**Crimping pliers for fishing and spear line**

**Who and why**
- Anglers and spearfishers join line with soft copper or aluminium sleeves, often on a wet boat.
- They need one tool that crimps the sleeve and trims the loose end. One hand works the tool while the other holds the line.

**What it must handle**
- Line from 0.1 to 2 mm.
- Four sleeve sizes, with finished crimp heights of 1.4, 2.0, 2.8 and 3.6 mm. A harder squeeze must not crush the line.
- Jaw tips that open at least 8 mm, to take a sleeve already threaded on its loop.

**Hand and force**
- A 200 N squeeze gives at least 1.3 kN on any sleeve size.
- A 500 N squeeze leaves no lasting bend.
- The open tool measures at most 160 mm across the grips.
- When shut, at least 15 mm stays free between the grips where the fingers lie.
- The tool opens by itself.

**Carrying**
- At most 280 mm long when shut, and at most 500 g.
- It can be kept shut. The thumb of the holding hand sets and releases this with no more than 20 N, and it must not release by itself.

**Environment**
- Salt water, with a rinse after use; −10 to 60 °C.
- Wet hands. The grips must not work loose.

**Making**
- 20,000 a year, by a hand-tool maker.
- Tooling sets are limited, so pieces that occur twice should share one.
- Assembly is at a bench, with no filing or matching of pieces.

The designer's answer:

**What a 200 N squeeze has to become**

The brief asks for 1.3 kN from 200 N, so the tool must multiply the hand by at least 6.5 at the worst sleeve position. Four sleeve sizes side by side need a nose about 36 mm long, which puts the front one 32.6 mm from the jaw pivot. The palm's middle sits about 55 mm ahead of the grip's end.

Plain pliers at the full 280 mm would have a hand lever of 280 − 36 − 55 = 189 mm. That gives 200 × 189 / 32.6 = 1.16 kN, which is too little even before friction. A second lever stage is needed.

**Two levers in a row, within a hand's reach**

The handles turn about their own rivet. Ahead of it, each handle carries a jaw's tail on a second rivet. Squeezing spreads the tails and shuts the noses. The handle rivet is tied to nothing else, so it can float 3.7 mm along the tool as the linkage moves.

The tail rivet sits 14 mm ahead of the handle rivet and 12 mm to the side. Near closure its lever is 14.3 mm, and the jaw's own tail lever is 32 mm. With the hand at 112 mm, the front notch gets 200 × 112 / 14.3 × 32 / 32.6 = 1.54 kN. The rear notch, at 20.9 mm, gets 2.4 kN, so the largest sleeve goes there.

The 14 mm is a compromise:
- At 18 mm the front notch would get only 1.2 kN.
- At 10 mm it would get 2.1 kN, but each handle would have to open to 21° and the grip ends would stand 166 mm across.
- At 14 mm each handle swings from 16.5° to 1.5°, each jaw turns 7.2°, and the open grips measure 143 mm.

**Crimp height that the hand cannot change**

Each jaw has four round notches, 0.7, 1.0, 1.4 and 1.8 mm deep. Flat lands between them meet and end the stroke, so two notches always make the stated height. The nose is only 4 mm thick, which concentrates the force. The price is that a long sleeve needs a second press.

Both jaws are the same piece, one turned over. This saves a forging die, and the notches face each other without matching. Each hub is 6 mm thick and stands to one side, so the noses and tails of the pair share one plane.

**Trimming the loose end**

Cutting edges ahead of the notches, say 38 mm from the pivot, would get 1.3 kN. Just inside the hub's rim, 17 mm out, the same squeeze gives 2.9 kN, and the hub faces already slide on each other. So each hub has a 3 mm slot, and a hook on the other jaw sweeps across it. In the open tool about 2.5 mm of the slot is clear, enough for 2 mm line.

Fine line needs the faces close together. The pivot bolt's shoulder is 12.03 mm long against 12.00 mm of hubs, which leaves 0.03 mm. The nut clamps a ground washer on that shoulder, so tightening cannot pinch the jaws.

Opening ends when the back of each hook meets a milled shoulder behind the other nose. The cutter opening therefore does not depend on the forging's size.

**Handles that stay under 500 g**

Solid handles of the same outline would add about 85 mm² × 126 mm × 7.75 g/cm³ = 83 g each, and take the tool to about 610 g. Channels of 2.28 mm sheet are enough. At 500 N the walls see about 160 MPa where they narrow behind the ears (500 N × 82 mm / 250 mm³).

The outer handle's ears are pressed out 2.5 mm a side, so that the inner handle turns between them. That offset adds bending in the ears, which is one reason to harden the sheet.

**Staying shut under one thumb**

A wire loop over the grip ends would have to span about 35 mm, out of the thumb's reach. Instead a button slides 8 mm along a slot in the outer handle's ears. Its stem enters a hook on the inner handle, and the opening spring pulls it in behind a raised lip. A squeeze frees it.

A small coil spring pinches the near ear between two nylon faces with about 14 N. At a friction of 0.25 to 0.4 on both faces, the thumb needs roughly 7 to 11 N. Only the far ear has the hook, because the nylon ring takes the near ear's place.

The opening spring is a 1.6 mm wire coil round the handle rivet, on a nylon arbor, with a leg in each channel.

**Metals for salt water**

Jaws, handles and pivot bolt are stainless 420, which can be hardened. The jaws are taken to about 52 HRC for their edges. Rivets and button are 316, which resists salt better and can be closed cold. Soft 316 yields from about 205 MPa, and a 500 N squeeze puts 310 MPa into the tail rivets. So all three rivets are headed from cold-drawn wire with a proof stress of at least 450 MPa, which takes more force to close. Springs are 301.

At 20,000 tools a year, dies pay for themselves:
- **Jaws** are drop forged with 6° draft and 1 mm of stock on the working faces. They are milled, hardened, then ground at hub faces, bores and cutting edges.
- **Handles** are pressed from one sheet thickness, with a round back.
- **Bolt, rivets and button** are cold headed.
- **Grips** are injection moulded, with a softer pad as a second shot. One mould set serves both handles.

Bought parts are the M6 lock nut, ground washer, nylon washer and spacers, and the button's retaining clip.

**Grips that cannot creep off**

Rubber relaxes at 60 °C, so stretch alone is not trusted. Three saw teeth on each handle's free edges, about 0.6 mm high, sit in pockets of the grip. Their steep sides face the jaws, so the grip slides on easily and resists being pulled off. A 2.5 mm hole in the tip drains the channel.

**Order at the bench**

1. Lay the spring and its arbor in the outer handle, add the inner handle, then set the handle rivet.
2. Join the jaws with bolt, washer and nut at 4 N m.
3. Slide the tails into the channels and set both tail rivets.
4. Fit the ring, lock spring, washer, button and clip.
5. Push on the grips.

**Check against the brief**

- **Crimp heights:** met by the notch depths; the first tools are to be gauged under load.
- **Tip opening, 8 mm:** met, 9.0 mm, and about 8.6 mm at the bottom of the tolerance.
- **Force, 1.3 kN:** 1.54 kN at the front notch before friction. Greased pins should leave about 1.4 kN; to be tested.
- **500 N squeeze:** met by the sums for handles, nose and rivets, before local peaks. They give 160 MPa in the handles, against about 345 MPa even for soft 420, and 330 MPa in the nose at the rear notch, against over 1,300 MPa at 52 HRC. The tail rivets see 310 MPa (1.96 kN × 3.26 mm / 20.8 mm³) and the handle rivet 265 MPa (2.2 kN × 2.5 mm / 20.8 mm³), against at least 450 MPa for their cold-drawn wire. Closed rivets must also be free of cracks and pass the squeeze itself, both still to be tested. Not yet shown for the pivot bolt: it carries 9.9 kN with a sleeve in the rear notch, 200 MPa in shear, and its bending and the hardness it needs must be worked out before release.
- **Width open, 160 mm:** met, 143 mm. The span at mid-palm is still about 116 mm, which is long for a small hand; the buyer must say which hands it has to fit, and that is still open.
- **Finger room, 15 mm:** met, 18 mm at the front of the palm pad and more behind it.
- **Opens by itself:** met; the spring is still wound by 27° in the open tool and gives about 0.15 N m, against about 0.08 N m for the weight of a handle and its grip. With stiff grease at −10 °C, to be tested.
- **Length and mass:** met, 249 mm against 280 mm and 445 g against 500 g.
- **Lock, 20 N:** to be tested, both thumb force and holding; the estimate is 7 to 11 N.
- **Line, 0.1 to 2 mm:** 2 mm line fits the slot. The thinnest is to be tested, since tolerances and hub tilt may widen the cutter gap to about 0.07 mm, and 0.1 mm line could fold into it. If it does, the bolt's shoulder needs a closer fit in length and bore.
- **Salt water:** to be tested. Hardened 420 can pit, so the rinse matters.
- **Grip hold up to 60 °C, and in wet hands:** to be tested.
- **Shared tooling, no matching:** met; jaws, tail rivets, grips and pads are each one piece used twice, and the worst tolerances still leave the hubs 0.005 mm of play (0.03 − 2 × 0.006 − 0.008 − 0.005 for the washer's flatness).

design.py (build123d, millimetres) builds the pieces and their assembly, and ends with product, the parts list, where each made piece names the folder of its shop programs. Its other words: bodies: what moves as one, the first standing still; joins: how the copies of a body hold; joints: a tree, each at 0 in the pose drawn; after: joints that move first; holds_by: the pair that keeps a setting, or hand, or load; stops: copies that meet at the end of a range; loops: pins that close a linkage; followers: pushed along until they touch; springs: their two ends; order: each copy with the way it comes from, and how far; show: about six seconds of the product at work; stands: false if it is held, hung or bolted down; set: formed after fitting; yearly: how many are made in a year; spec: the ratings, loads, sizes and flows of such a product; tolerances: datums, sizes and fits that matter, by piece.

FILE: design.py
"""Compound-lever sleeve crimper with four notches, two line cutters and a sliding lock."""
from math import asin, atan2, cos, degrees, hypot, radians, sqrt, tan

from build123d import *


# Jaws are drawn shut and handles level, each about its pivot: x toward the grips, y away from the centre line.
# An outline is a list of corners (x, y, radius).
THROUGH = 40  # past the side of any piece

# Linkage
TAIL_X, LINK_X, RIVET_Y = 32, 14, 12  # tail rivet: behind the pivot bolt, and ahead of and beside the handle rivet
PIVOT_D, RIVET_HOLE, STUB_HOLE, BORE_CHAMFER = 8, 6, 5, 0.3
HANDLE_OPEN = 16.5  # degrees, each handle
HANDLE_SHUT = 1.5  # leaves 34 mm for the fingers between the grips' ends
LINK, LINK_SHUT = (Vector(-LINK_X, RIVET_Y).rotate(Axis.Z, angle) for angle in (HANDLE_OPEN, HANDLE_SHUT))
TAIL_Y, TAIL = LINK_SHUT.Y, hypot(TAIL_X, LINK_SHUT.Y)
JAW_OPEN = degrees(asin(TAIL_Y / TAIL) - asin(LINK.Y / TAIL))
PIVOT_X = LINK.X - sqrt(TAIL ** 2 - LINK.Y ** 2)

# Jaw
NOSE_T, HUB_T, TAIL_T = 4, 6, 8  # narrow dies press hard, and a thick tail stands steady on its rivet
HUB_PLAY = 0.03  # the cutters' gap, set by the pivot bolt's shoulder
STOCK, FORGE_DRAFT, FORGE_EDGE_R, PARTING_Z = 1, 6, 1.5, 1
NOSE_STEP, TAIL_STEP, STEP_R = -16.5, 19, 0.8  # where the hub stands out on the outer side
STOP_SHOULDER = -12.5  # beyond the throat the nose's inner ramp is a square face, which stops the other jaw's hook
RELIEF_W, RELIEF_DEPTH, RELIEF_R = 3.2, 0.2, 0.4  # run-out of the ground hub face at that shoulder
THROAT_BLEND, TAIL_BLEND, BLEND_R, BLEND_DEPTH = -13, 13.5, 6.35, 0.3  # wide blends lead the load from nose and tail into the hub
OUTER_RAMPS, INNER_RAMPS, RAMP_R = (-16, -13.5, 16, 18.5), (-17.5, -10, 13, 18.5), 2  # x of the forged offset's bends
STOP_X, STOP_LEAN = STOP_SHOULDER / cos(radians(2 * JAW_OPEN)), tan(radians(2 * JAW_OPEN))  # the hook's back lies flat on that shoulder
HOOK_BACK = [(STOP_X - STOCK - y * STOP_LEAN, y, radius) for y, radius in ((-STOCK, 2), (-22, 9.5))]  # as forged
JAW_OUTLINE = [(-36.5, -STOCK, 2.5), *HOOK_BACK, (5, -21.5, 2.5), (2.3, -13, 2), (12, -9.5, 9), (14.5, 3.5, 6),
               (39, 6, 4.5), (39, 17.5, 4.5), (-5.5, 22, 12), (-36.5, 10.5, 3)]
NOTCHES = [(-32.6, 1.5, 0.7), (-29.3, 1.6, 1), (-25.5, 1.9, 1.4), (-20.9, 2.3, 1.8)]  # x, radius, depth
CORNER_R = 1.3  # round inside corners at slot and hook
# Throat and tail root are rounded widely, or the hardened jaw would crack there
THROAT_X, STOP_END = -10, -22  # the mouth's cut runs on along the hook's back, which sets how far the cutters open
MOUTH = [(-THROUGH, 0, 0), (-18, 0, 0), (THROAT_X, 1.2, 5.5), (THROAT_X, (STOP_X - THROAT_X) / STOP_LEAN, 0),
         (STOP_X - STOP_END * STOP_LEAN, STOP_END, 0), (-THROUGH, STOP_END, 0)]
CUTTER_SLOT = [(0.5, 26, 0), (0.5, 12.5, CORNER_R), (-2.5, 12.5, CORNER_R), (-2.5, 26, 0)]
HOOK_FACE = [(4.2, -26, 0), (1.3, -13, CORNER_R), (9, -12, 0), (9, -26, 0)]  # passes the slot's edge by 1 mm at its root
BEVEL = 1  # the first side of both cuts leans back by this, and leaves an 80 degree edge on the hub face
CUTTERS = [(CUTTER_SLOT, BEVEL), (HOOK_FACE, -BEVEL)]
REBATE_X, REBATE_Y, REBATE_R, REBATE_DEPTH = 25, 16, 1.6, 0.6  # the tail's outer corners clear the handle's round back

# Lock: a spring pinches the near ear alone between two nylon washers, right under the thumb, so that the button cannot cock
SLOT_R, LOCKED_X, FREE_X, BUTTON_D = 2.7, 13, 21, 9
BUTTON_H, BUTTON_RIM, STEM_D, STEM_L = 3, 0.8, 5, 19.5
FRICTION_WASHER = (5.3, 10, 1)  # nylon M5: bore, outside, thickness
FRICTION_RING = (5.2, 8, 3)  # nylon M5 spacer
CLIP, CLIP_MOUTH = (4, 9, 0.7), 3.3  # DIN 6799 4: groove, outside, thickness
GROOVE_Z, GROOVE_W = -13.3, CLIP[2] + 0.05  # its loaded flank, from under the button's head
LOCK_WIRE, LOCK_SPRING_D, LOCK_COILS, LOCK_FREE = 0.8, 7.2, 4, 10.5

# Handles
SHEET, CHANNEL_R = 2.28, TAIL_T / 2 + 0.12  # 13 gauge; the paint leaves the tail 0.2 of play
BACK_Y = 24.5
BEND_Y = BACK_Y - SHEET - CHANNEL_R
TAPER_X, TAPER, HANDLE_END = 90, 0.55, 161  # the shank's end shares the draft of the grip's bore
NOSE = [(-11.5, 26, 0), (-11.5, 20.5, 1.5), (-22, 17, 2.5), (-22, 9.5, 2.5), (-7.5, 3.5, 4)]
OUTER_EAR = [(-8, -7.5, 7.5), (27.5, -8.5, 3.5), (30, 7, 2)]
# The inner ear is an undercut hook: the opening spring draws the button's stem in behind its lip, and a squeeze frees it
INNER_EAR = [(-7.5, -7.5, 7.5), (16, -7.5, 2), (17, -3.4, 1.5), (8, -4.5, 2.5), (8, 3.8, 4), (29.5, 4, 1.5), (32, 7, 4)]
HOOK_TRIM = [(8.5, 0, 0), (3.5, -10, 0), (20, -10, 0), (20, 0, 0)]  # the near wall's hook makes way for the friction ring
EDGE_X, EDGE_Y, EDGE_RISE, KNEE_X = 35, 7, 2.5, 115  # the shank's free edges rise by so many degrees as far as a knee
BARB_XS, BARB = (75, 88, 101), [(0, 0, 1.2), (0.8, -0.6, 1.2), (8, 0, 1.2)]  # saw teeth that keep the grip on
EDGE = [(EDGE_X, 0, 0), *[(x + dx, dy, r) for x in BARB_XS for dx, dy, r in BARB], (KNEE_X, 0, 40)]
SHANK = [*[(x, EDGE_Y + (x - EDGE_X) * tan(radians(EDGE_RISE)) + dy, r) for x, dy, r in EDGE],
         (HANDLE_END, 17, 0), (HANDLE_END, 26, 0)]
SWELL_X, SWELL_Y, SWELL_CORNERS = (-13.5, 33), 15, (16, 10)  # foot of the outer handle's pressed-out ears
SWELL_H, SWELL_SLOPE, SWELL_R = 2.5, 28, 4  # they clear the inner handle's walls
SIDE_Z = CHANNEL_R + SHEET
EAR_Z = SIDE_Z + SWELL_H
BUTTON_Z, RING_Z = EAR_Z + FRICTION_WASHER[2], EAR_Z - SHEET - FRICTION_RING[2]
CLIP_Z = BUTTON_Z + GROOVE_Z
LOCK_FITTED = RING_Z - CLIP_Z - CLIP[2]

# Rivets and pivot
# A handle's holes: x, y, z of the face toward the rivet's head, diameter in the other wall
INNER_HOLES = [(0, 0, SIDE_Z, RIVET_HOLE), (-LINK_X, RIVET_Y, SIDE_Z, STUB_HOLE)]
OUTER_HOLES = [(0, 0, -EAR_Z, STUB_HOLE), (-LINK_X, RIVET_Y, -SIDE_Z, STUB_HOLE)]
TAIL_HEAD, HANDLE_HEAD = (8, 6, 1.8), (9.5, 7, 2.2)  # diameter, diameter of the flat, height
NECK_D, NECK_L, RIVET_D, STUB_D = RIVET_HOLE + 0.02, 2, RIVET_HOLE - 0.04, STUB_HOLE - 0.1
TAIL_SHANK, HANDLE_SHANK = 2 * SIDE_Z - SHEET, 2 * EAR_Z - SHEET
UPSET_D, UPSET_H = 7.5, 1.5  # closing heads
STUB_L = (SHEET * STUB_HOLE ** 2 + UPSET_H * UPSET_D ** 2) / STUB_D ** 2
HEX_AF, HEX_CORNERS, HEX_H, INDENT_D, INDENT_DEPTH = 13, 14.4, 4.5, 9.5, 0.4
SHOULDER_D, SHOULDER_L = PIVOT_D - 0.04, 2 * HUB_T + HUB_PLAY
SPIGOT_D, SPIGOT_L = 6.2, 1.2  # centres the washer
BOLT_L, THREAD_D, THREAD_L, BOLT_PITCH = 24, 6, 9.6, 1  # M6
PIVOT_WASHER = (6.4, 17, 3)  # sizes of DIN 7349 M6, with ground faces, since it bounds the cutters' gap
NUT_AF, NUT_H, NUT_HEX_H, NUT_COLLAR = 10, 7, 5.2, 9.4  # ISO 7040 M6

# Opening spring
WIRE, COIL_R, COIL_PITCH, FULL_COILS = 1.6, 6.3, 1.7, 3
ARBOR = (6.2, 10, 7)  # nylon M6 spacer on the handle rivet
PRELOAD = 27  # degrees by which the free legs stand wider than in the open tool
LEG_START, LEG_BEND_R = 1.5, 10
LEG_SEAT = (70, BACK_Y - SHEET - WIRE / 2)  # in the round bottom of the channel
COIL_X = COIL_R - (WIRE + ARBOR[1]) / 2  # the coil bears on its arbor
LEG_TIP = Vector(LEG_SEAT).rotate(Axis.Z, HANDLE_OPEN) - (COIL_X, 0)
LEG_ANGLE = degrees(atan2(LEG_TIP.Y, LEG_TIP.X) - asin(COIL_R / LEG_TIP.length))
COILS = FULL_COILS + (90 - LEG_ANGLE) / 180

# Grip
GRIP_BACK, GRIP_BACK_R, GRIP_DRAFT = 26.5, 6.3, 3
GRIP_W, GRIP_TIGHT = 16.5, 0.1  # width, and how far the handle stretches the mouth a side
GRIP_END, TIP_R = 167, 6
DRAIN_D, DRAIN_Y = 2.5, 20  # lets water out of the channel through the tip
GRIP_ROWS = [(50, 6, 3.5), (73, 6.5, 3.5), (96, 7.5, 3.5), (119, 8.5, 4), (143, 11, 5),
             (GRIP_END, 13.5, GRIP_BACK_R)]  # x, and y and corner radius of the side toward the other grip
LIP_X, LIP_SLANT, LIP_R = 51, 37, 0.8
BEAD_W, BEAD_H = 1.8, 0.4  # round the mouth
LIP_PLANE = Plane((LIP_X, GRIP_BACK), z_dir=Vector(1, 0).rotate(Axis.Z, LIP_SLANT))
THUMB_X, THUMB_L, THUMB_TOP, THUMB_W, THUMB_R = 66.5, 13, 30, 16, 3
PAD_OUTLINE = [(80.5, 28, 0), (86, 23, 6), (87.5, 19.5, 0.5), (138.5, 19, 2), (142.5, 28, 0)]
PAD_PROUD, PAD_SUNK = 0.3, 1
PIP_R, PIP_H, PIP_MIDDLE = 0.65, 0.35, 112
PIPS, PIP_PITCH, PIP_ROWS, PIP_ROW_PITCH = 33, 1.8, 7, 3.1


def rounded(corners):
    """The face inside an outline."""
    with BuildSketch(mode=Mode.PRIVATE) as outline:
        with BuildLine():
            FilletPolyline([c[:2] for c in corners], radius=[c[2] for c in corners], close=True)
        make_face()
    return outline.sketch


def jaw_forging():
    """The jaw as it leaves the dies, with stock on its flat faces, its mouth and both sides of its hook."""
    outer, inner = ([side * (z + STOCK) for z in (NOSE_T / 2, hub, hub, TAIL_T / 2)] for side, hub in ((1, HUB_T), (-1, 0)))
    top, bottom = ([(-THROUGH, z[0], 0), *zip(xs, z, [RAMP_R] * 4), (THROUGH, z[-1], 0)]
                   for xs, z in ((OUTER_RAMPS, outer), (INNER_RAMPS, inner)))
    parting = Plane.XY.offset(PARTING_Z)
    with BuildPart() as forging:
        with BuildSketch(parting):
            add(rounded(JAW_OUTLINE))
        extrude(amount=HUB_T)
        draft(forging.faces().group_by(Axis.Z)[1], parting, FORGE_DRAFT)
        mirror(about=parting)
        with BuildSketch(Plane.XZ):
            add(rounded(top + bottom[::-1]))
        extrude(amount=THROUGH, both=True, mode=Mode.INTERSECT)
        cheeks = [edge for face in forging.faces() if abs(face.normal_at().Z) > 0.5 for edge in face.edges()]
        fillet([edge for edge in cheeks if cheeks.count(edge) == 1], FORGE_EDGE_R)
    return forging.part


def jaw_mouth():
    """What is cut away under the nose: down to the lands and the hook's back, and the notches between the lands."""
    with BuildSketch(mode=Mode.PRIVATE) as mouth:
        add(rounded(MOUTH))
        for x, radius, depth in NOTCHES:
            with Locations((x, depth - radius)):
                Circle(radius)
    return mouth.sketch


def tail_rebate():
    """What is cut from one face of the tail, along its outer edge."""
    with BuildPart() as rebate:
        with BuildSketch(Plane.XY.offset(TAIL_T / 2 - REBATE_DEPTH)):
            with Locations((REBATE_X, REBATE_Y)):
                RectangleRounded(THROUGH, THROUGH, REBATE_R, align=Align.MIN)
        extrude(amount=HUB_T)
        fillet(rebate.faces().sort_by(Axis.Z)[0].edges(), RELIEF_R)
    return rebate.part


def make_jaw():
    """The hub stands off to one side, so that the noses and tails of a pair lie in one plane."""
    nose, tail = NOSE_T / 2, TAIL_T / 2
    with BuildPart() as jaw:
        add(jaw_forging())
        with BuildSketch(Plane.XZ):
            add(rounded([(-THROUGH, nose, 0), (NOSE_STEP, nose, STEP_R), (NOSE_STEP, HUB_T, 0), (TAIL_STEP, HUB_T, 0),
                         (TAIL_STEP, tail, STEP_R), (THROUGH, tail, 0), (THROUGH, -tail, 0), (TAIL_BLEND, -tail, 0),
                         (TAIL_BLEND, 0, 0), (STOP_SHOULDER, 0, 0), (STOP_SHOULDER, -nose, 0), (-THROUGH, -nose, 0)]))
            with Locations((STOP_SHOULDER, RELIEF_DEPTH)):
                RectangleRounded(RELIEF_W, nose, RELIEF_R, align=(Align.MIN, Align.MAX), mode=Mode.SUBTRACT)
            with Locations((TAIL_BLEND, BLEND_DEPTH - BLEND_R)):
                Circle(BLEND_R, mode=Mode.SUBTRACT)
        extrude(amount=THROUGH, both=True, mode=Mode.INTERSECT)
        with Locations((THROAT_BLEND, 0, BLEND_DEPTH - BLEND_R)):
            Sphere(BLEND_R, rotation=(90, 0, -90), mode=Mode.SUBTRACT)
        add([tail_rebate(), tail_rebate().mirror(Plane.XY)], mode=Mode.SUBTRACT)
        with BuildSketch():
            add(jaw_mouth())
        extrude(amount=HUB_T, both=True, mode=Mode.SUBTRACT)
        for corners, lean in CUTTERS:
            with BuildSketch():
                add(rounded(corners))
            with BuildSketch(Plane.XY.offset(HUB_T)):
                add(rounded([(x + lean, y, r) for x, y, r in corners[:2]] + corners[2:]))
            loft(mode=Mode.SUBTRACT)
        for x, y, d, top, bottom in ((0, 0, PIVOT_D, HUB_T, 0), (TAIL_X, TAIL_Y, RIVET_HOLE, tail, -tail)):
            with Locations(Pos(x, y, top), Pos(x, y, bottom) * Rot(180, 0, 0)):
                CounterSinkHole(d / 2, d / 2 + BORE_CHAMFER, counter_sink_angle=90)
    return jaw.part


def channel(grow, swell=False):
    """The room inside a handle, grown all round; with swell it widens at the ears."""
    radius, shift = CHANNEL_R + grow, grow * tan(radians(SWELL_SLOPE / 2))
    front, rear, top = SWELL_X[0] - shift, SWELL_X[1] + shift, SWELL_Y + shift
    with BuildPart() as room:
        with BuildSketch(Plane.YZ.offset(TAPER_X)) as section:
            with Locations((BEND_Y, 0)):
                Circle(radius)
                Rectangle(2 * THROUGH, 2 * radius, align=(Align.MAX, Align.CENTER))
        extrude(amount=-TAPER_X - THROUGH)
        extrude(section.sketch, amount=GRIP_END - LIP_X, taper=TAPER)
        if swell:
            with BuildSketch(Plane.XY.offset(radius)):
                add(rounded([(front, -THROUGH, 0), (rear, -THROUGH, 0),
                             (rear, top, SWELL_CORNERS[1] + shift), (front, top, SWELL_CORNERS[0] + shift)]))
            extrude(amount=SWELL_H, taper=90 - SWELL_SLOPE)
            side = room.faces().filter_by(Plane.XY).sort_by(Axis.Z)[-2]
            fillet(side.inner_wires()[0].edges(), SWELL_R + SHEET - grow)
            fillet(room.faces().sort_by(Axis.Z)[-1].edges(), SWELL_R + grow)
            split(bisect_by=Plane.XY)
            mirror(about=Plane.XY)
        split(bisect_by=Plane.XZ.offset(THROUGH / 2), keep=Keep.BOTTOM)
    return room.part


def handle(ear, swell=False):
    """A channel of one thickness, cut to the handle's outline."""
    with BuildPart() as part:
        add(channel(SHEET, swell))
        add(channel(0, swell), mode=Mode.SUBTRACT)
        with BuildSketch():
            add(rounded(NOSE + ear + SHANK))
        extrude(amount=THROUGH, both=True, mode=Mode.INTERSECT)
    return part.part


def rivet_holes(z, far):
    """A rivet's holes: chamfered for its shank in the wall whose face lies at z, and `far` across in the other."""
    with BuildPart(Plane((0, 0, z), z_dir=(0, 0, z))) as holes:
        CounterSinkHole(RIVET_HOLE / 2, RIVET_HOLE / 2 + BORE_CHAMFER, abs(z), 90, mode=Mode.ADD)
        Cylinder(far / 2, THROUGH)
    return holes.part


def make_inner_handle():
    with BuildPart() as part:
        add(handle(INNER_EAR))
        with BuildSketch():
            add(rounded(HOOK_TRIM))
        extrude(amount=SIDE_Z, mode=Mode.SUBTRACT)
        for x, y, z, far in INNER_HOLES:
            add(Pos(x, y) * rivet_holes(z, far), mode=Mode.SUBTRACT)
    return part.part


def make_outer_handle():
    with BuildPart() as part:
        add(handle(OUTER_EAR, swell=True))
        with BuildSketch():
            SlotCenterPoint(((LOCKED_X + FREE_X) / 2, 0), (FREE_X, 0), 2 * SLOT_R)
        extrude(amount=EAR_Z, both=True, mode=Mode.SUBTRACT)
        for x, y, z, far in OUTER_HOLES:
            add(Pos(x, y) * rivet_holes(z, far), mode=Mode.SUBTRACT)
    return part.part


def rivet(head, length, closed=True, stock=0):
    """Fast in both walls: the neck is pressed into one, and the stub swells in the other as it is closed.
    The shoulder keeps the walls apart, so that the joint stays free."""
    d, flat, h = head
    shank = [(NECK_D + 2 * stock, length)] if stock else [(NECK_D, NECK_L), (RIVET_D, length - NECK_L)]
    end = [(STUB_HOLE, SHEET), (UPSET_D, UPSET_H)] if closed else [(STUB_D, STUB_L)]
    with BuildPart() as part:
        with BuildSketch(Plane.XZ):
            add(rounded([(0, 0, 0), (d / 2, 0, 0), (d / 2, h / 2, 0.5), (flat / 2, h, 0), (0, h, 0)]))
        revolve()
        for across, run in shank + end:
            with BuildSketch(part.faces().sort_by(Axis.Z)[0]):
                Circle(across / 2)
            extrude(amount=run)
        fillet(part.edges().sort_by(Axis.Z)[0], 0.8)
    return part.part


def make_tail_rivet():
    return rivet(TAIL_HEAD, TAIL_SHANK)


def make_handle_rivet():
    return rivet(HANDLE_HEAD, HANDLE_SHANK)


def button_blank():
    """The lock button as headed."""
    with BuildPart() as blank:
        with BuildSketch(Plane.XZ):
            with BuildLine():
                rim = Polyline((0, BUTTON_H), (0, 0), (BUTTON_D / 2, 0), (BUTTON_D / 2, BUTTON_RIM))
                TangentArc(rim @ 0, rim @ 1, tangent=(1, 0))
            make_face()
            add(rounded([(0, 0, 0), (STEM_D / 2, 0, 0), (STEM_D / 2, -STEM_L, 0.7), (0, -STEM_L, 0)]))
        revolve()
    return blank.part


def make_lock_button():
    with BuildPart() as part:
        add(button_blank())
        with Locations((0, 0, GROOVE_Z)):
            add(make_washer(CLIP[0], CLIP[1], GROOVE_W), mode=Mode.SUBTRACT)
    return part.part


def make_washer(bore, outside, thickness):
    with BuildPart() as part:
        with BuildSketch():
            Circle(outside / 2)
        extrude(amount=thickness)
        Hole(bore / 2)
    return part.part


def make_lock_spring():
    return make_washer(LOCK_SPRING_D - 2 * LOCK_WIRE, LOCK_SPRING_D, LOCK_FITTED)


def make_lock_clip():
    with BuildPart() as part:
        add(make_washer(*CLIP))
        Box(THROUGH, CLIP_MOUTH, THROUGH, align=(Align.MIN, Align.CENTER, Align.CENTER), mode=Mode.SUBTRACT)
    return part.part


def bolt_blank(stock=0):
    """The pivot bolt before its hexagon is trimmed and its thread rolled, with so much stock to grind."""
    neck, spigot, shank = (THREAD_D - 0.65 * BOLT_PITCH) / 2, SPIGOT_D / 2 + stock, SHOULDER_D / 2 + stock
    shoulder, step, rim, floor = -SHOULDER_L - stock, -SHOULDER_L - SPIGOT_L, INDENT_D / 2, HEX_H - INDENT_DEPTH
    with BuildPart() as blank:
        with BuildSketch(Plane.XZ):
            add(rounded([(0, -BOLT_L, 0), (neck, -BOLT_L, 0), (neck, step, BORE_CHAMFER), (spigot, step, 0),
                         (spigot, shoulder, 0), (shank, shoulder, 0), (shank, -stock, BORE_CHAMFER),
                         (HEX_CORNERS / 2, -stock, 0), (HEX_CORNERS / 2, HEX_H - 1, 0),
                         (rim + 0.5, HEX_H, 1), (rim, HEX_H, 0), (rim - INDENT_DEPTH, floor, 0), (0, floor, 0)]))
        revolve()
        chamfer(blank.edges().sort_by(Axis.Z)[0], 0.4)
    return blank.part


def make_pivot_bolt():
    """A shoulder bolt: the nut clamps the washer on the shoulder with 4 N m, and the hubs swing free between head and washer."""
    with BuildPart() as part:
        with BuildSketch(Plane.XY.offset(-BOLT_L)):
            Circle(THREAD_D / 2)
        extrude(amount=THREAD_L)
        chamfer(part.edges().sort_by(Axis.Z)[0], 0.7)
        add(bolt_blank())
        with BuildSketch():
            RegularPolygon(HEX_AF / 2, 6, major_radius=False)
        extrude(amount=BOLT_L, both=True, mode=Mode.INTERSECT)
    return part.part


def make_lock_nut():
    with BuildPart() as part:
        with BuildSketch():
            RegularPolygon(NUT_AF / 2, 6, major_radius=False)
        extrude(amount=NUT_HEX_H)
        with BuildSketch():
            Circle(NUT_COLLAR / 2)
        extrude(amount=NUT_H)
        fillet(part.edges().sort_by(Axis.Z)[-1], 0.7)
        Hole(THREAD_D / 2)
    return part.part


def make_spring():
    """Closing the handles winds the coil up; the legs lean in to the middle of the channels."""
    height = COILS * COIL_PITCH
    coil = Rot(0, 0, 90 + LEG_ANGLE) * Helix(COIL_PITCH, height, COIL_R, center=(0, 0, -height / 2))
    with BuildPart() as part:
        with BuildLine() as path:
            FilletPolyline(LEG_TIP, coil @ 0 - (coil % 0) * LEG_START, coil @ 0, radius=LEG_BEND_R)
            add(coil)
            FilletPolyline(coil @ 1, coil @ 1 + (coil % 1) * LEG_START, (LEG_TIP.X, -LEG_TIP.Y), radius=LEG_BEND_R)
        with BuildSketch(Plane(path.wire() @ 0, z_dir=path.wire() % 0)):
            Circle(WIRE / 2)
        sweep(path=path.wire())
    return part.part


def grip_section(belly=0, belly_r=0, grow=0):
    """Across the grip (y, z), drafted both ways from the parting line."""
    back, half = GRIP_BACK + grow, GRIP_W / 2 + grow
    lean = half * tan(radians(GRIP_DRAFT))
    return rounded([(back, 0, 0), (back - lean, half, GRIP_BACK_R + grow), (belly + lean, half, belly_r),
                    (belly, 0, 0), (belly + lean, -half, belly_r), (back - lean, -half, GRIP_BACK_R + grow)])

def grip_body():
    """The grip's outside, with its round end, beaded slanted mouth and thumb stop."""
    with BuildPart() as bead:
        x, belly, belly_r = GRIP_ROWS[1]
        with BuildSketch(Plane.YZ.offset(x)):
            add(grip_section(belly - 1.5 * BEAD_H, belly_r + BEAD_H, BEAD_H))
        extrude(amount=-THROUGH)
        split(bisect_by=LIP_PLANE)
        split(bisect_by=LIP_PLANE.offset(BEAD_W), keep=Keep.BOTTOM)
        fillet(bead.faces().filter_by(LIP_PLANE).edges(), LIP_R)
    with BuildPart() as stop:
        with BuildSketch():
            with Locations((THUMB_X, THUMB_TOP)):
                RectangleRounded(THUMB_L, THUMB_L, THUMB_R, align=(Align.CENTER, Align.MAX))
        extrude(amount=THUMB_W / 2, taper=GRIP_DRAFT)
        fillet(stop.faces().sort_by(Axis.Z)[-1].edges(), THUMB_R - 0.5)
        mirror(about=Plane.XY)
    with BuildPart() as body:
        for x, belly, belly_r in GRIP_ROWS:
            with BuildSketch(Plane.YZ.offset(x)):
                add(grip_section(belly, belly_r))
        loft()
        split(bisect_by=Plane.XY)
        fillet(body.faces().sort_by(Axis.X)[-1].edges().sort_by(Axis.Z)[1:], TIP_R)
        mirror(about=Plane.XY)
        split(bisect_by=LIP_PLANE.offset(BEAD_W / 2))
        add([bead.part, stop.part])
    return body.part


def grip_bore(tight=GRIP_TIGHT):
    """Drawn free: smaller than the shank and drafted from the mouth on, with a pocket for each saw tooth."""
    with BuildPart() as bore:
        add(Pos(LIP_X - TAPER_X, 0) * channel(SHEET - tight))
        with BuildSketch(Pos(0, tight)):
            add(rounded(NOSE + OUTER_EAR + SHANK))
        extrude(amount=THROUGH, both=True, mode=Mode.INTERSECT)
    return bore.part


def grip_drain():
    with BuildPart() as drain:
        with BuildSketch(Plane.YZ.offset(HANDLE_END)):
            with Locations((DRAIN_Y, 0)):
                Circle(DRAIN_D / 2)
        extrude(amount=2 * TIP_R)
    return drain.part


def pad_skin():
    """The palm pad without its pips."""
    with BuildPart() as skin:
        with BuildSketch(Plane.YZ):
            add(grip_section(grow=PAD_PROUD))
            add(grip_section(grow=-PAD_SUNK), mode=Mode.SUBTRACT)
        extrude(amount=GRIP_END)
        with BuildSketch():
            add(rounded(PAD_OUTLINE))
        extrude(amount=THROUGH, both=True, mode=Mode.INTERSECT)
    return skin.part


def make_grip():
    with BuildPart() as part:
        add(grip_body())
        add([grip_bore(), grip_drain(), pad_skin()], mode=Mode.SUBTRACT)
    return part.part


def make_palm_pad():
    """A raised, studded cushion of soft rubber, moulded into the firm grip where the hand bears."""
    back = Wire(grip_section(grow=PAD_PROUD + PIP_H - PIP_R).edges().sort_by(Axis.X)[-4:])
    field = offset(rounded(PAD_OUTLINE), -PIP_R).face()
    rows = [back @ (0.5 + (k - PIP_ROWS // 2) * PIP_ROW_PITCH / back.length) for k in range(PIP_ROWS)]
    xs = [PIP_MIDDLE + (k - PIPS // 2) * PIP_PITCH for k in range(PIPS)]
    with BuildPart() as part:
        add(pad_skin())
        with Locations([(x, y, z) for x in xs for y, z, _ in rows if field.is_inside((x, y))]):
            Sphere(PIP_R, rotation=(0, 90, -90))
    return part.part


def point(place, x=0, y=0, z=0):
    return list((place * Pos(x, y, z)).position)


CENTRE_Z = Vector(GRIP_END - TIP_R, GRIP_BACK - TIP_R).rotate(Axis.Z, HANDLE_OPEN).Y + TIP_R
FRONT = Pos(0, 0, CENTRE_Z) * Rot(90, 0, 0)
BEHIND = FRONT * Rot(180, 0, 0)
UPPER, LOWER = (side * Rot(0, 0, HANDLE_OPEN) for side in (FRONT, BEHIND))
JAW = Pos(PIVOT_X, 0, HUB_PLAY / 2) * Rot(0, 0, -JAW_OPEN)
HUB_Z = SHOULDER_L / 2
LOCK = LOWER * Pos(FREE_X, 0) * Rot(180, 0, 0)

if __name__ == "__main__":
    jaw, tail_rivet, grip, pad = make_jaw(), make_tail_rivet(), make_grip(), make_palm_pad()
    assembly = Compound(children=[
        LOWER * make_outer_handle(),  # Outer handle-1
        UPPER * make_inner_handle(),  # Inner handle-1
        FRONT * Pos(COIL_X, 0) * make_spring(),  # Spring-1
        FRONT * Pos(0, 0, -ARBOR[2] / 2) * make_washer(*ARBOR),  # Spring arbor-1
        FRONT * Pos(0, 0, EAR_Z) * make_handle_rivet(),  # Handle rivet-1
        FRONT * JAW * jaw,  # Jaw-1
        BEHIND * JAW * jaw,  # Jaw-2
        FRONT * Pos(PIVOT_X, 0, HUB_Z) * make_pivot_bolt(),  # Pivot bolt-1
        BEHIND * Pos(PIVOT_X, 0, HUB_Z) * make_washer(*PIVOT_WASHER),  # Pivot washer-1
        BEHIND * Pos(PIVOT_X, 0, HUB_Z + PIVOT_WASHER[2]) * make_lock_nut(),  # Lock nut-1
        UPPER * Pos(-LINK_X, RIVET_Y, SIDE_Z) * tail_rivet,  # Tail rivet-1
        LOWER * Pos(-LINK_X, RIVET_Y, -SIDE_Z) * Rot(180, 0, 0) * tail_rivet,  # Tail rivet-2
        LOCK * Pos(0, 0, BUTTON_Z) * make_lock_button(),  # Lock button-1
        LOCK * Pos(0, 0, EAR_Z) * make_washer(*FRICTION_WASHER),  # Friction washer-1
        LOCK * Pos(0, 0, RING_Z) * make_washer(*FRICTION_RING),  # Friction ring-1
        LOCK * Pos(0, 0, RING_Z - LOCK_FITTED) * make_lock_spring(),  # Lock spring-1
        LOCK * Pos(0, 0, CLIP_Z) * Rot(0, 0, 180) * make_lock_clip(),  # Lock clip-1
        UPPER * grip,  # Grip-1
        LOWER * grip,  # Grip-2
        UPPER * pad,  # Palm pad-1
        LOWER * pad,  # Palm pad-2
    ])

STROKE, LOCK_TRAVEL = 2 * (HANDLE_OPEN - HANDLE_SHUT), FREE_X - LOCKED_X
CRIMP_FORCE, OVERLOAD = 1500, 500  # newtons at the front notch, and at the grips
BOLT_SKIN, STEM_SKIN = [SHOULDER_D / 2, 0, -HUB_T], [STEM_D / 2, 0, -2]
A4 = {"material": "stainless steel 316", "finish": "A4 stainless steel"}
NYLON = {"material": "PA6", "finish": "black plastic"}
NEAR, FAR = [0, -1, 0], [0, 1, 0]
ALONG_UPPER, ALONG_LOWER = UPPER.x_axis.direction, LOWER.x_axis.direction


def handle_tolerances(holes):
    """The rivet holes set the shut angle, and the walls the side play of tail and ears."""
    pivot, tail = ([x, y, 0.85 * z] for x, y, z, _ in holes)
    ear, edge = [5, -4, SHEET - abs(holes[0][2])], [*SHANK[0][:2], SIDE_Z - 1]
    return {"datums": [ear, pivot, edge],
            "features": [{"at": pivot, "size": "H7"}, {"at": tail, "size": "H7", "position": 0.1},
                         *[{"at": [-LINK_X, RIVET_Y + 5, z], "place": 0.12} for z in (-CHANNEL_R, CHANNEL_R)]]}


def rivet_tolerances(length):
    """The neck grips, the shank runs, and the shoulder sets the channel's width."""
    neck, shank = [NECK_D / 2, 0, -NECK_L / 2], [RIVET_D / 2, 0, -length / 2]
    return {"datums": [[NECK_D / 2 + 0.5, 0, 0], shank],
            "features": [{"at": neck, "size": "h6"}, {"at": shank, "size": "h7", "ra": 0.4}, {"at": [RIVET_D / 2 - 0.2, 0, -length], "place": 0.1}]}


product = {
    "name": "Compound-lever sleeve crimping pliers",
    "yearly": 20000,
    "stands": False,
    "pieces": {  # all metal is stainless, for salt water; hubs and rivets are put together with marine grease
        "Jaw": {"folder": "jaw", "material": "stainless steel 420", "finish": "blackened steel"},
        "Outer handle": {"folder": "outer_handle", "material": "stainless steel 420", "finish": "black paint"},
        "Inner handle": {"folder": "inner_handle", "material": "stainless steel 420", "finish": "black paint"},
        "Pivot bolt": {"folder": "pivot_bolt", "material": "stainless steel 420", "finish": "stainless steel",
                       "threads": [{"male": True, "d": THREAD_D, "pitch": BOLT_PITCH, "from": [0, 0, THREAD_L - BOLT_L], "to": [0, 0, -BOLT_L]}]},
        "Pivot washer": {"bought": "precision washer {} x {} x {}, faces ground flat to 0.005".format(*PIVOT_WASHER), **A4},
        "Lock nut": {"bought": "ISO7040 M6", **A4},
        # All three rivets are headed from cold-drawn wire with a proof stress of at least 450 MPa
        "Tail rivet": {"folder": "tail_rivet", "material": "stainless steel 316", "finish": "blackened steel", "set": True},
        "Handle rivet": {"folder": "handle_rivet", "material": "stainless steel 316", "finish": "blackened steel", "set": True},
        "Spring": {"folder": "spring", "material": "stainless spring steel 301", "finish": "stainless steel"},
        "Spring arbor": {"bought": "nylon spacer {} x {} x {}".format(*ARBOR), **NYLON},
        "Lock button": {"folder": "lock_button", "material": "stainless steel 316", "finish": "stainless steel"},
        "Friction washer": {"bought": "NYLON M5", "material": "PA6", "finish": "#c8202a plastic"},
        "Friction ring": {"bought": "nylon spacer {} x {} x {}".format(*FRICTION_RING), **NYLON},
        "Lock spring": {"folder": "lock_spring", "material": "stainless spring steel 301", "finish": "stainless steel"},
        "Lock clip": {"bought": "DIN6799 4", **A4},
        "Grip": {"folder": "grip", "material": "TPE", "finish": "black rubber"},
        "Palm pad": {"folder": "palm_pad", "material": "TPE", "finish": "#d21f2b rubber"},
    },
    "bodies": {
        "outer handle": ["Outer handle-1"],
        "inner handle": ["Inner handle-1", "Tail rivet-1", "Grip-1", "Palm pad-1"],
        "upper jaw": ["Jaw-1", "Pivot bolt-1", "Pivot washer-1", "Lock nut-1"],
        "lower jaw": ["Jaw-2"],
        "button": ["Lock button-1", "Friction washer-1", "Lock spring-1", "Lock clip-1"],
        "ring": ["Friction ring-1"],
    },
    "joins": [
        ["Handle rivet-1", "Outer handle-1", "press"], ["Handle rivet-1", "Outer handle-1", "stake"],
        ["Tail rivet-1", "Inner handle-1", "press"], ["Tail rivet-1", "Inner handle-1", "stake"],
        ["Tail rivet-2", "Outer handle-1", "press"], ["Tail rivet-2", "Outer handle-1", "stake"],
        ["Grip-1", "Inner handle-1", "press"], ["Grip-2", "Outer handle-1", "press"],  # stretched on, over the saw teeth
        ["Palm pad-1", "Grip-1", "overmould"], ["Palm pad-2", "Grip-2", "overmould"],
    ],
    "joints": [
        {"name": "squeeze", "type": "hinge", "on": "outer handle", "moves": "inner handle", "at": point(FRONT), "axis": FAR,
         "range": [0, STROKE]},
        {"name": "tail", "type": "hinge", "on": "outer handle", "moves": "lower jaw", "at": point(LOWER, -LINK_X, RIVET_Y), "axis": FAR,
         "range": [0, STROKE / 2 + JAW_OPEN]},
        {"name": "bite", "type": "hinge", "on": "lower jaw", "moves": "upper jaw", "at": point(FRONT, PIVOT_X), "axis": NEAR,
         "range": [0, 2 * JAW_OPEN]},
        # Slid forward, the button's stem stands in the inner handle's hook and keeps the tool shut
        {"name": "lock", "type": "slide", "on": "outer handle", "moves": "button", "at": point(LOWER, FREE_X), "axis": list(-ALONG_LOWER),
         "range": [0, LOCK_TRAVEL], "after": {"squeeze": STROKE}, "holds_by": ["Friction ring-1", "Outer handle-1"]},
        # The ring is free along the stem, so that the spring takes up its wear
        {"name": "pinch", "type": "slide", "on": "button", "moves": "ring", "at": point(LOCK, z=RING_Z), "axis": FAR, "range": [0, 0.5]},
    ],
    "loops": [{"between": ["upper jaw", "inner handle"], "at": point(UPPER, -LINK_X, RIVET_Y), "axis": FAR}],
    "followers": [{"joint": "pinch", "between": ["Friction ring-1", "Outer handle-1"], "toward": -1}],
    "stops": [
        {"joint": "squeeze", "at": 0, "between": ["Jaw-1", "Jaw-2"]},
        {"joint": "squeeze", "at": STROKE, "between": ["Jaw-1", "Jaw-2"]},
        {"joint": "lock", "at": 0, "between": ["Lock button-1", "Outer handle-1"]},
        {"joint": "lock", "at": LOCK_TRAVEL, "between": ["Lock button-1", "Outer handle-1"]},
    ],
    "springs": [
        {"copy": "Spring-1", "from": ["outer handle", point(LOWER, *LEG_SEAT)], "to": ["inner handle", point(UPPER, *LEG_SEAT)]},
        {"copy": "Lock spring-1", "from": ["button", point(LOCK, z=RING_Z - LOCK_FITTED)], "to": ["ring", point(LOCK, z=RING_Z)]},
    ],
    "order": [
        {"put": ["Outer handle-1"]},
        {"group": "spring", "steps": [{"put": ["Spring-1"]}, {"put": ["Spring arbor-1"], "from": NEAR, "travel": 12}]},
        {"put": ["@spring"], "from": [0, 0, 1], "travel": 60},
        {"put": ["Inner handle-1"], "from": [0, 0, 1], "travel": 45},
        {"put": ["Handle rivet-1"], "from": NEAR, "travel": 25},
        {"group": "head", "steps": [
            {"put": ["Jaw-2"]},
            {"put": ["Jaw-1"], "from": NEAR, "travel": 15},
            {"put": ["Pivot bolt-1"], "from": NEAR, "travel": 30},
            {"put": ["Pivot washer-1"], "from": FAR, "travel": 20},
            {"put": ["Lock nut-1"], "from": FAR, "travel": 20}]},
        {"put": ["@head"], "from": [-1, 0, 0], "travel": 30},
        {"put": ["Tail rivet-1", "Tail rivet-2"], "from": NEAR, "travel": 20},
        {"put": ["Friction ring-1"], "from": [1, 0, 0], "travel": 20},
        {"put": ["Lock spring-1"], "from": [1, 0, 0], "travel": 20},
        {"put": ["Friction washer-1"], "from": NEAR, "travel": 10},
        {"put": ["Lock button-1"], "from": NEAR, "travel": 30},
        {"put": ["Lock clip-1"], "from": list(ALONG_LOWER), "travel": 20},
        # Each pad is moulded into its grip, not laid in
        {"group": "upper grip", "steps": [{"put": ["Grip-1"]}, {"put": ["Palm pad-1"], "from": list(UPPER.y_axis.direction), "travel": 15}]},
        {"put": ["@upper grip"], "from": list(ALONG_UPPER), "travel": 120},
        {"group": "lower grip", "steps": [{"put": ["Grip-2"]}, {"put": ["Palm pad-2"], "from": list(LOWER.y_axis.direction), "travel": 15}]},
        {"put": ["@lower grip"], "from": list(ALONG_LOWER), "travel": 120},
    ],
    "spec": {
        "grams": 445, "size": [240, None, 140], "use": "held, outdoor, wet, salt water", "celsius": [-10, 60],
        "work": [{"drive": "squeeze", "by": "hand", "out": "bite", "travel": 2 * JAW_OPEN, "newtons": CRIMP_FORCE * -NOTCHES[0][0]}],
        "loads": [{"joint": "squeeze", "newtons": OVERLOAD}],
    },
    "tolerances": {
        "Jaw": {"datums": [[0, PIVOT_D, HUB_T], [0, 0, HUB_T / 2], [TAIL_X, TAIL_Y, 0]],
                "features": [{"at": [0, 0, HUB_T / 2], "size": "H7", "ra": 0.4}, {"at": [TAIL_X, TAIL_Y, 0], "size": "H7", "position": 0.1, "ra": 0.4},
                             {"at": [MOUTH[1][0] - 0.4, 0, 1], "place": 0.05}, {"at": [0, PIVOT_D, 0], "place": 0.006, "ra": 0.4},
                             *[{"at": [TAIL_X - RIVET_HOLE, TAIL_Y, z], "place": 0.03} for z in (-TAIL_T / 2, TAIL_T / 2)]]},
        "Pivot bolt": {"datums": [[PIVOT_D / 2 + 1, 0, 0], BOLT_SKIN],
                       "features": [{"at": BOLT_SKIN, "size": "h7", "ra": 0.4}, {"at": [SHOULDER_D / 2 - 0.4, 0, -SHOULDER_L], "place": 0.008}]},
        "Outer handle": handle_tolerances(OUTER_HOLES),
        "Inner handle": handle_tolerances(INNER_HOLES),
        "Tail rivet": rivet_tolerances(TAIL_SHANK),
        "Handle rivet": rivet_tolerances(HANDLE_SHANK),
        "Lock button": {"datums": [[STEM_D / 2 - 0.2, 0, GROOVE_Z], STEM_SKIN],
                        "features": [{"at": STEM_SKIN, "size": "h11"}, {"at": [CLIP[0] / 2, 0, GROOVE_Z + GROOVE_W / 2], "size": "h11"}]},
    },
    "show": [
        {"move": {"squeeze": STROKE}, "seconds": 1.2}, {"move": {"squeeze": 0}, "seconds": 0.8},
        {"move": {"squeeze": STROKE}, "seconds": 1.2}, {"move": {"lock": LOCK_TRAVEL}, "seconds": 1},
        {"move": {"lock": 0}, "seconds": 1}, {"move": {"squeeze": 0}, "seconds": 0.8},
    ],
}
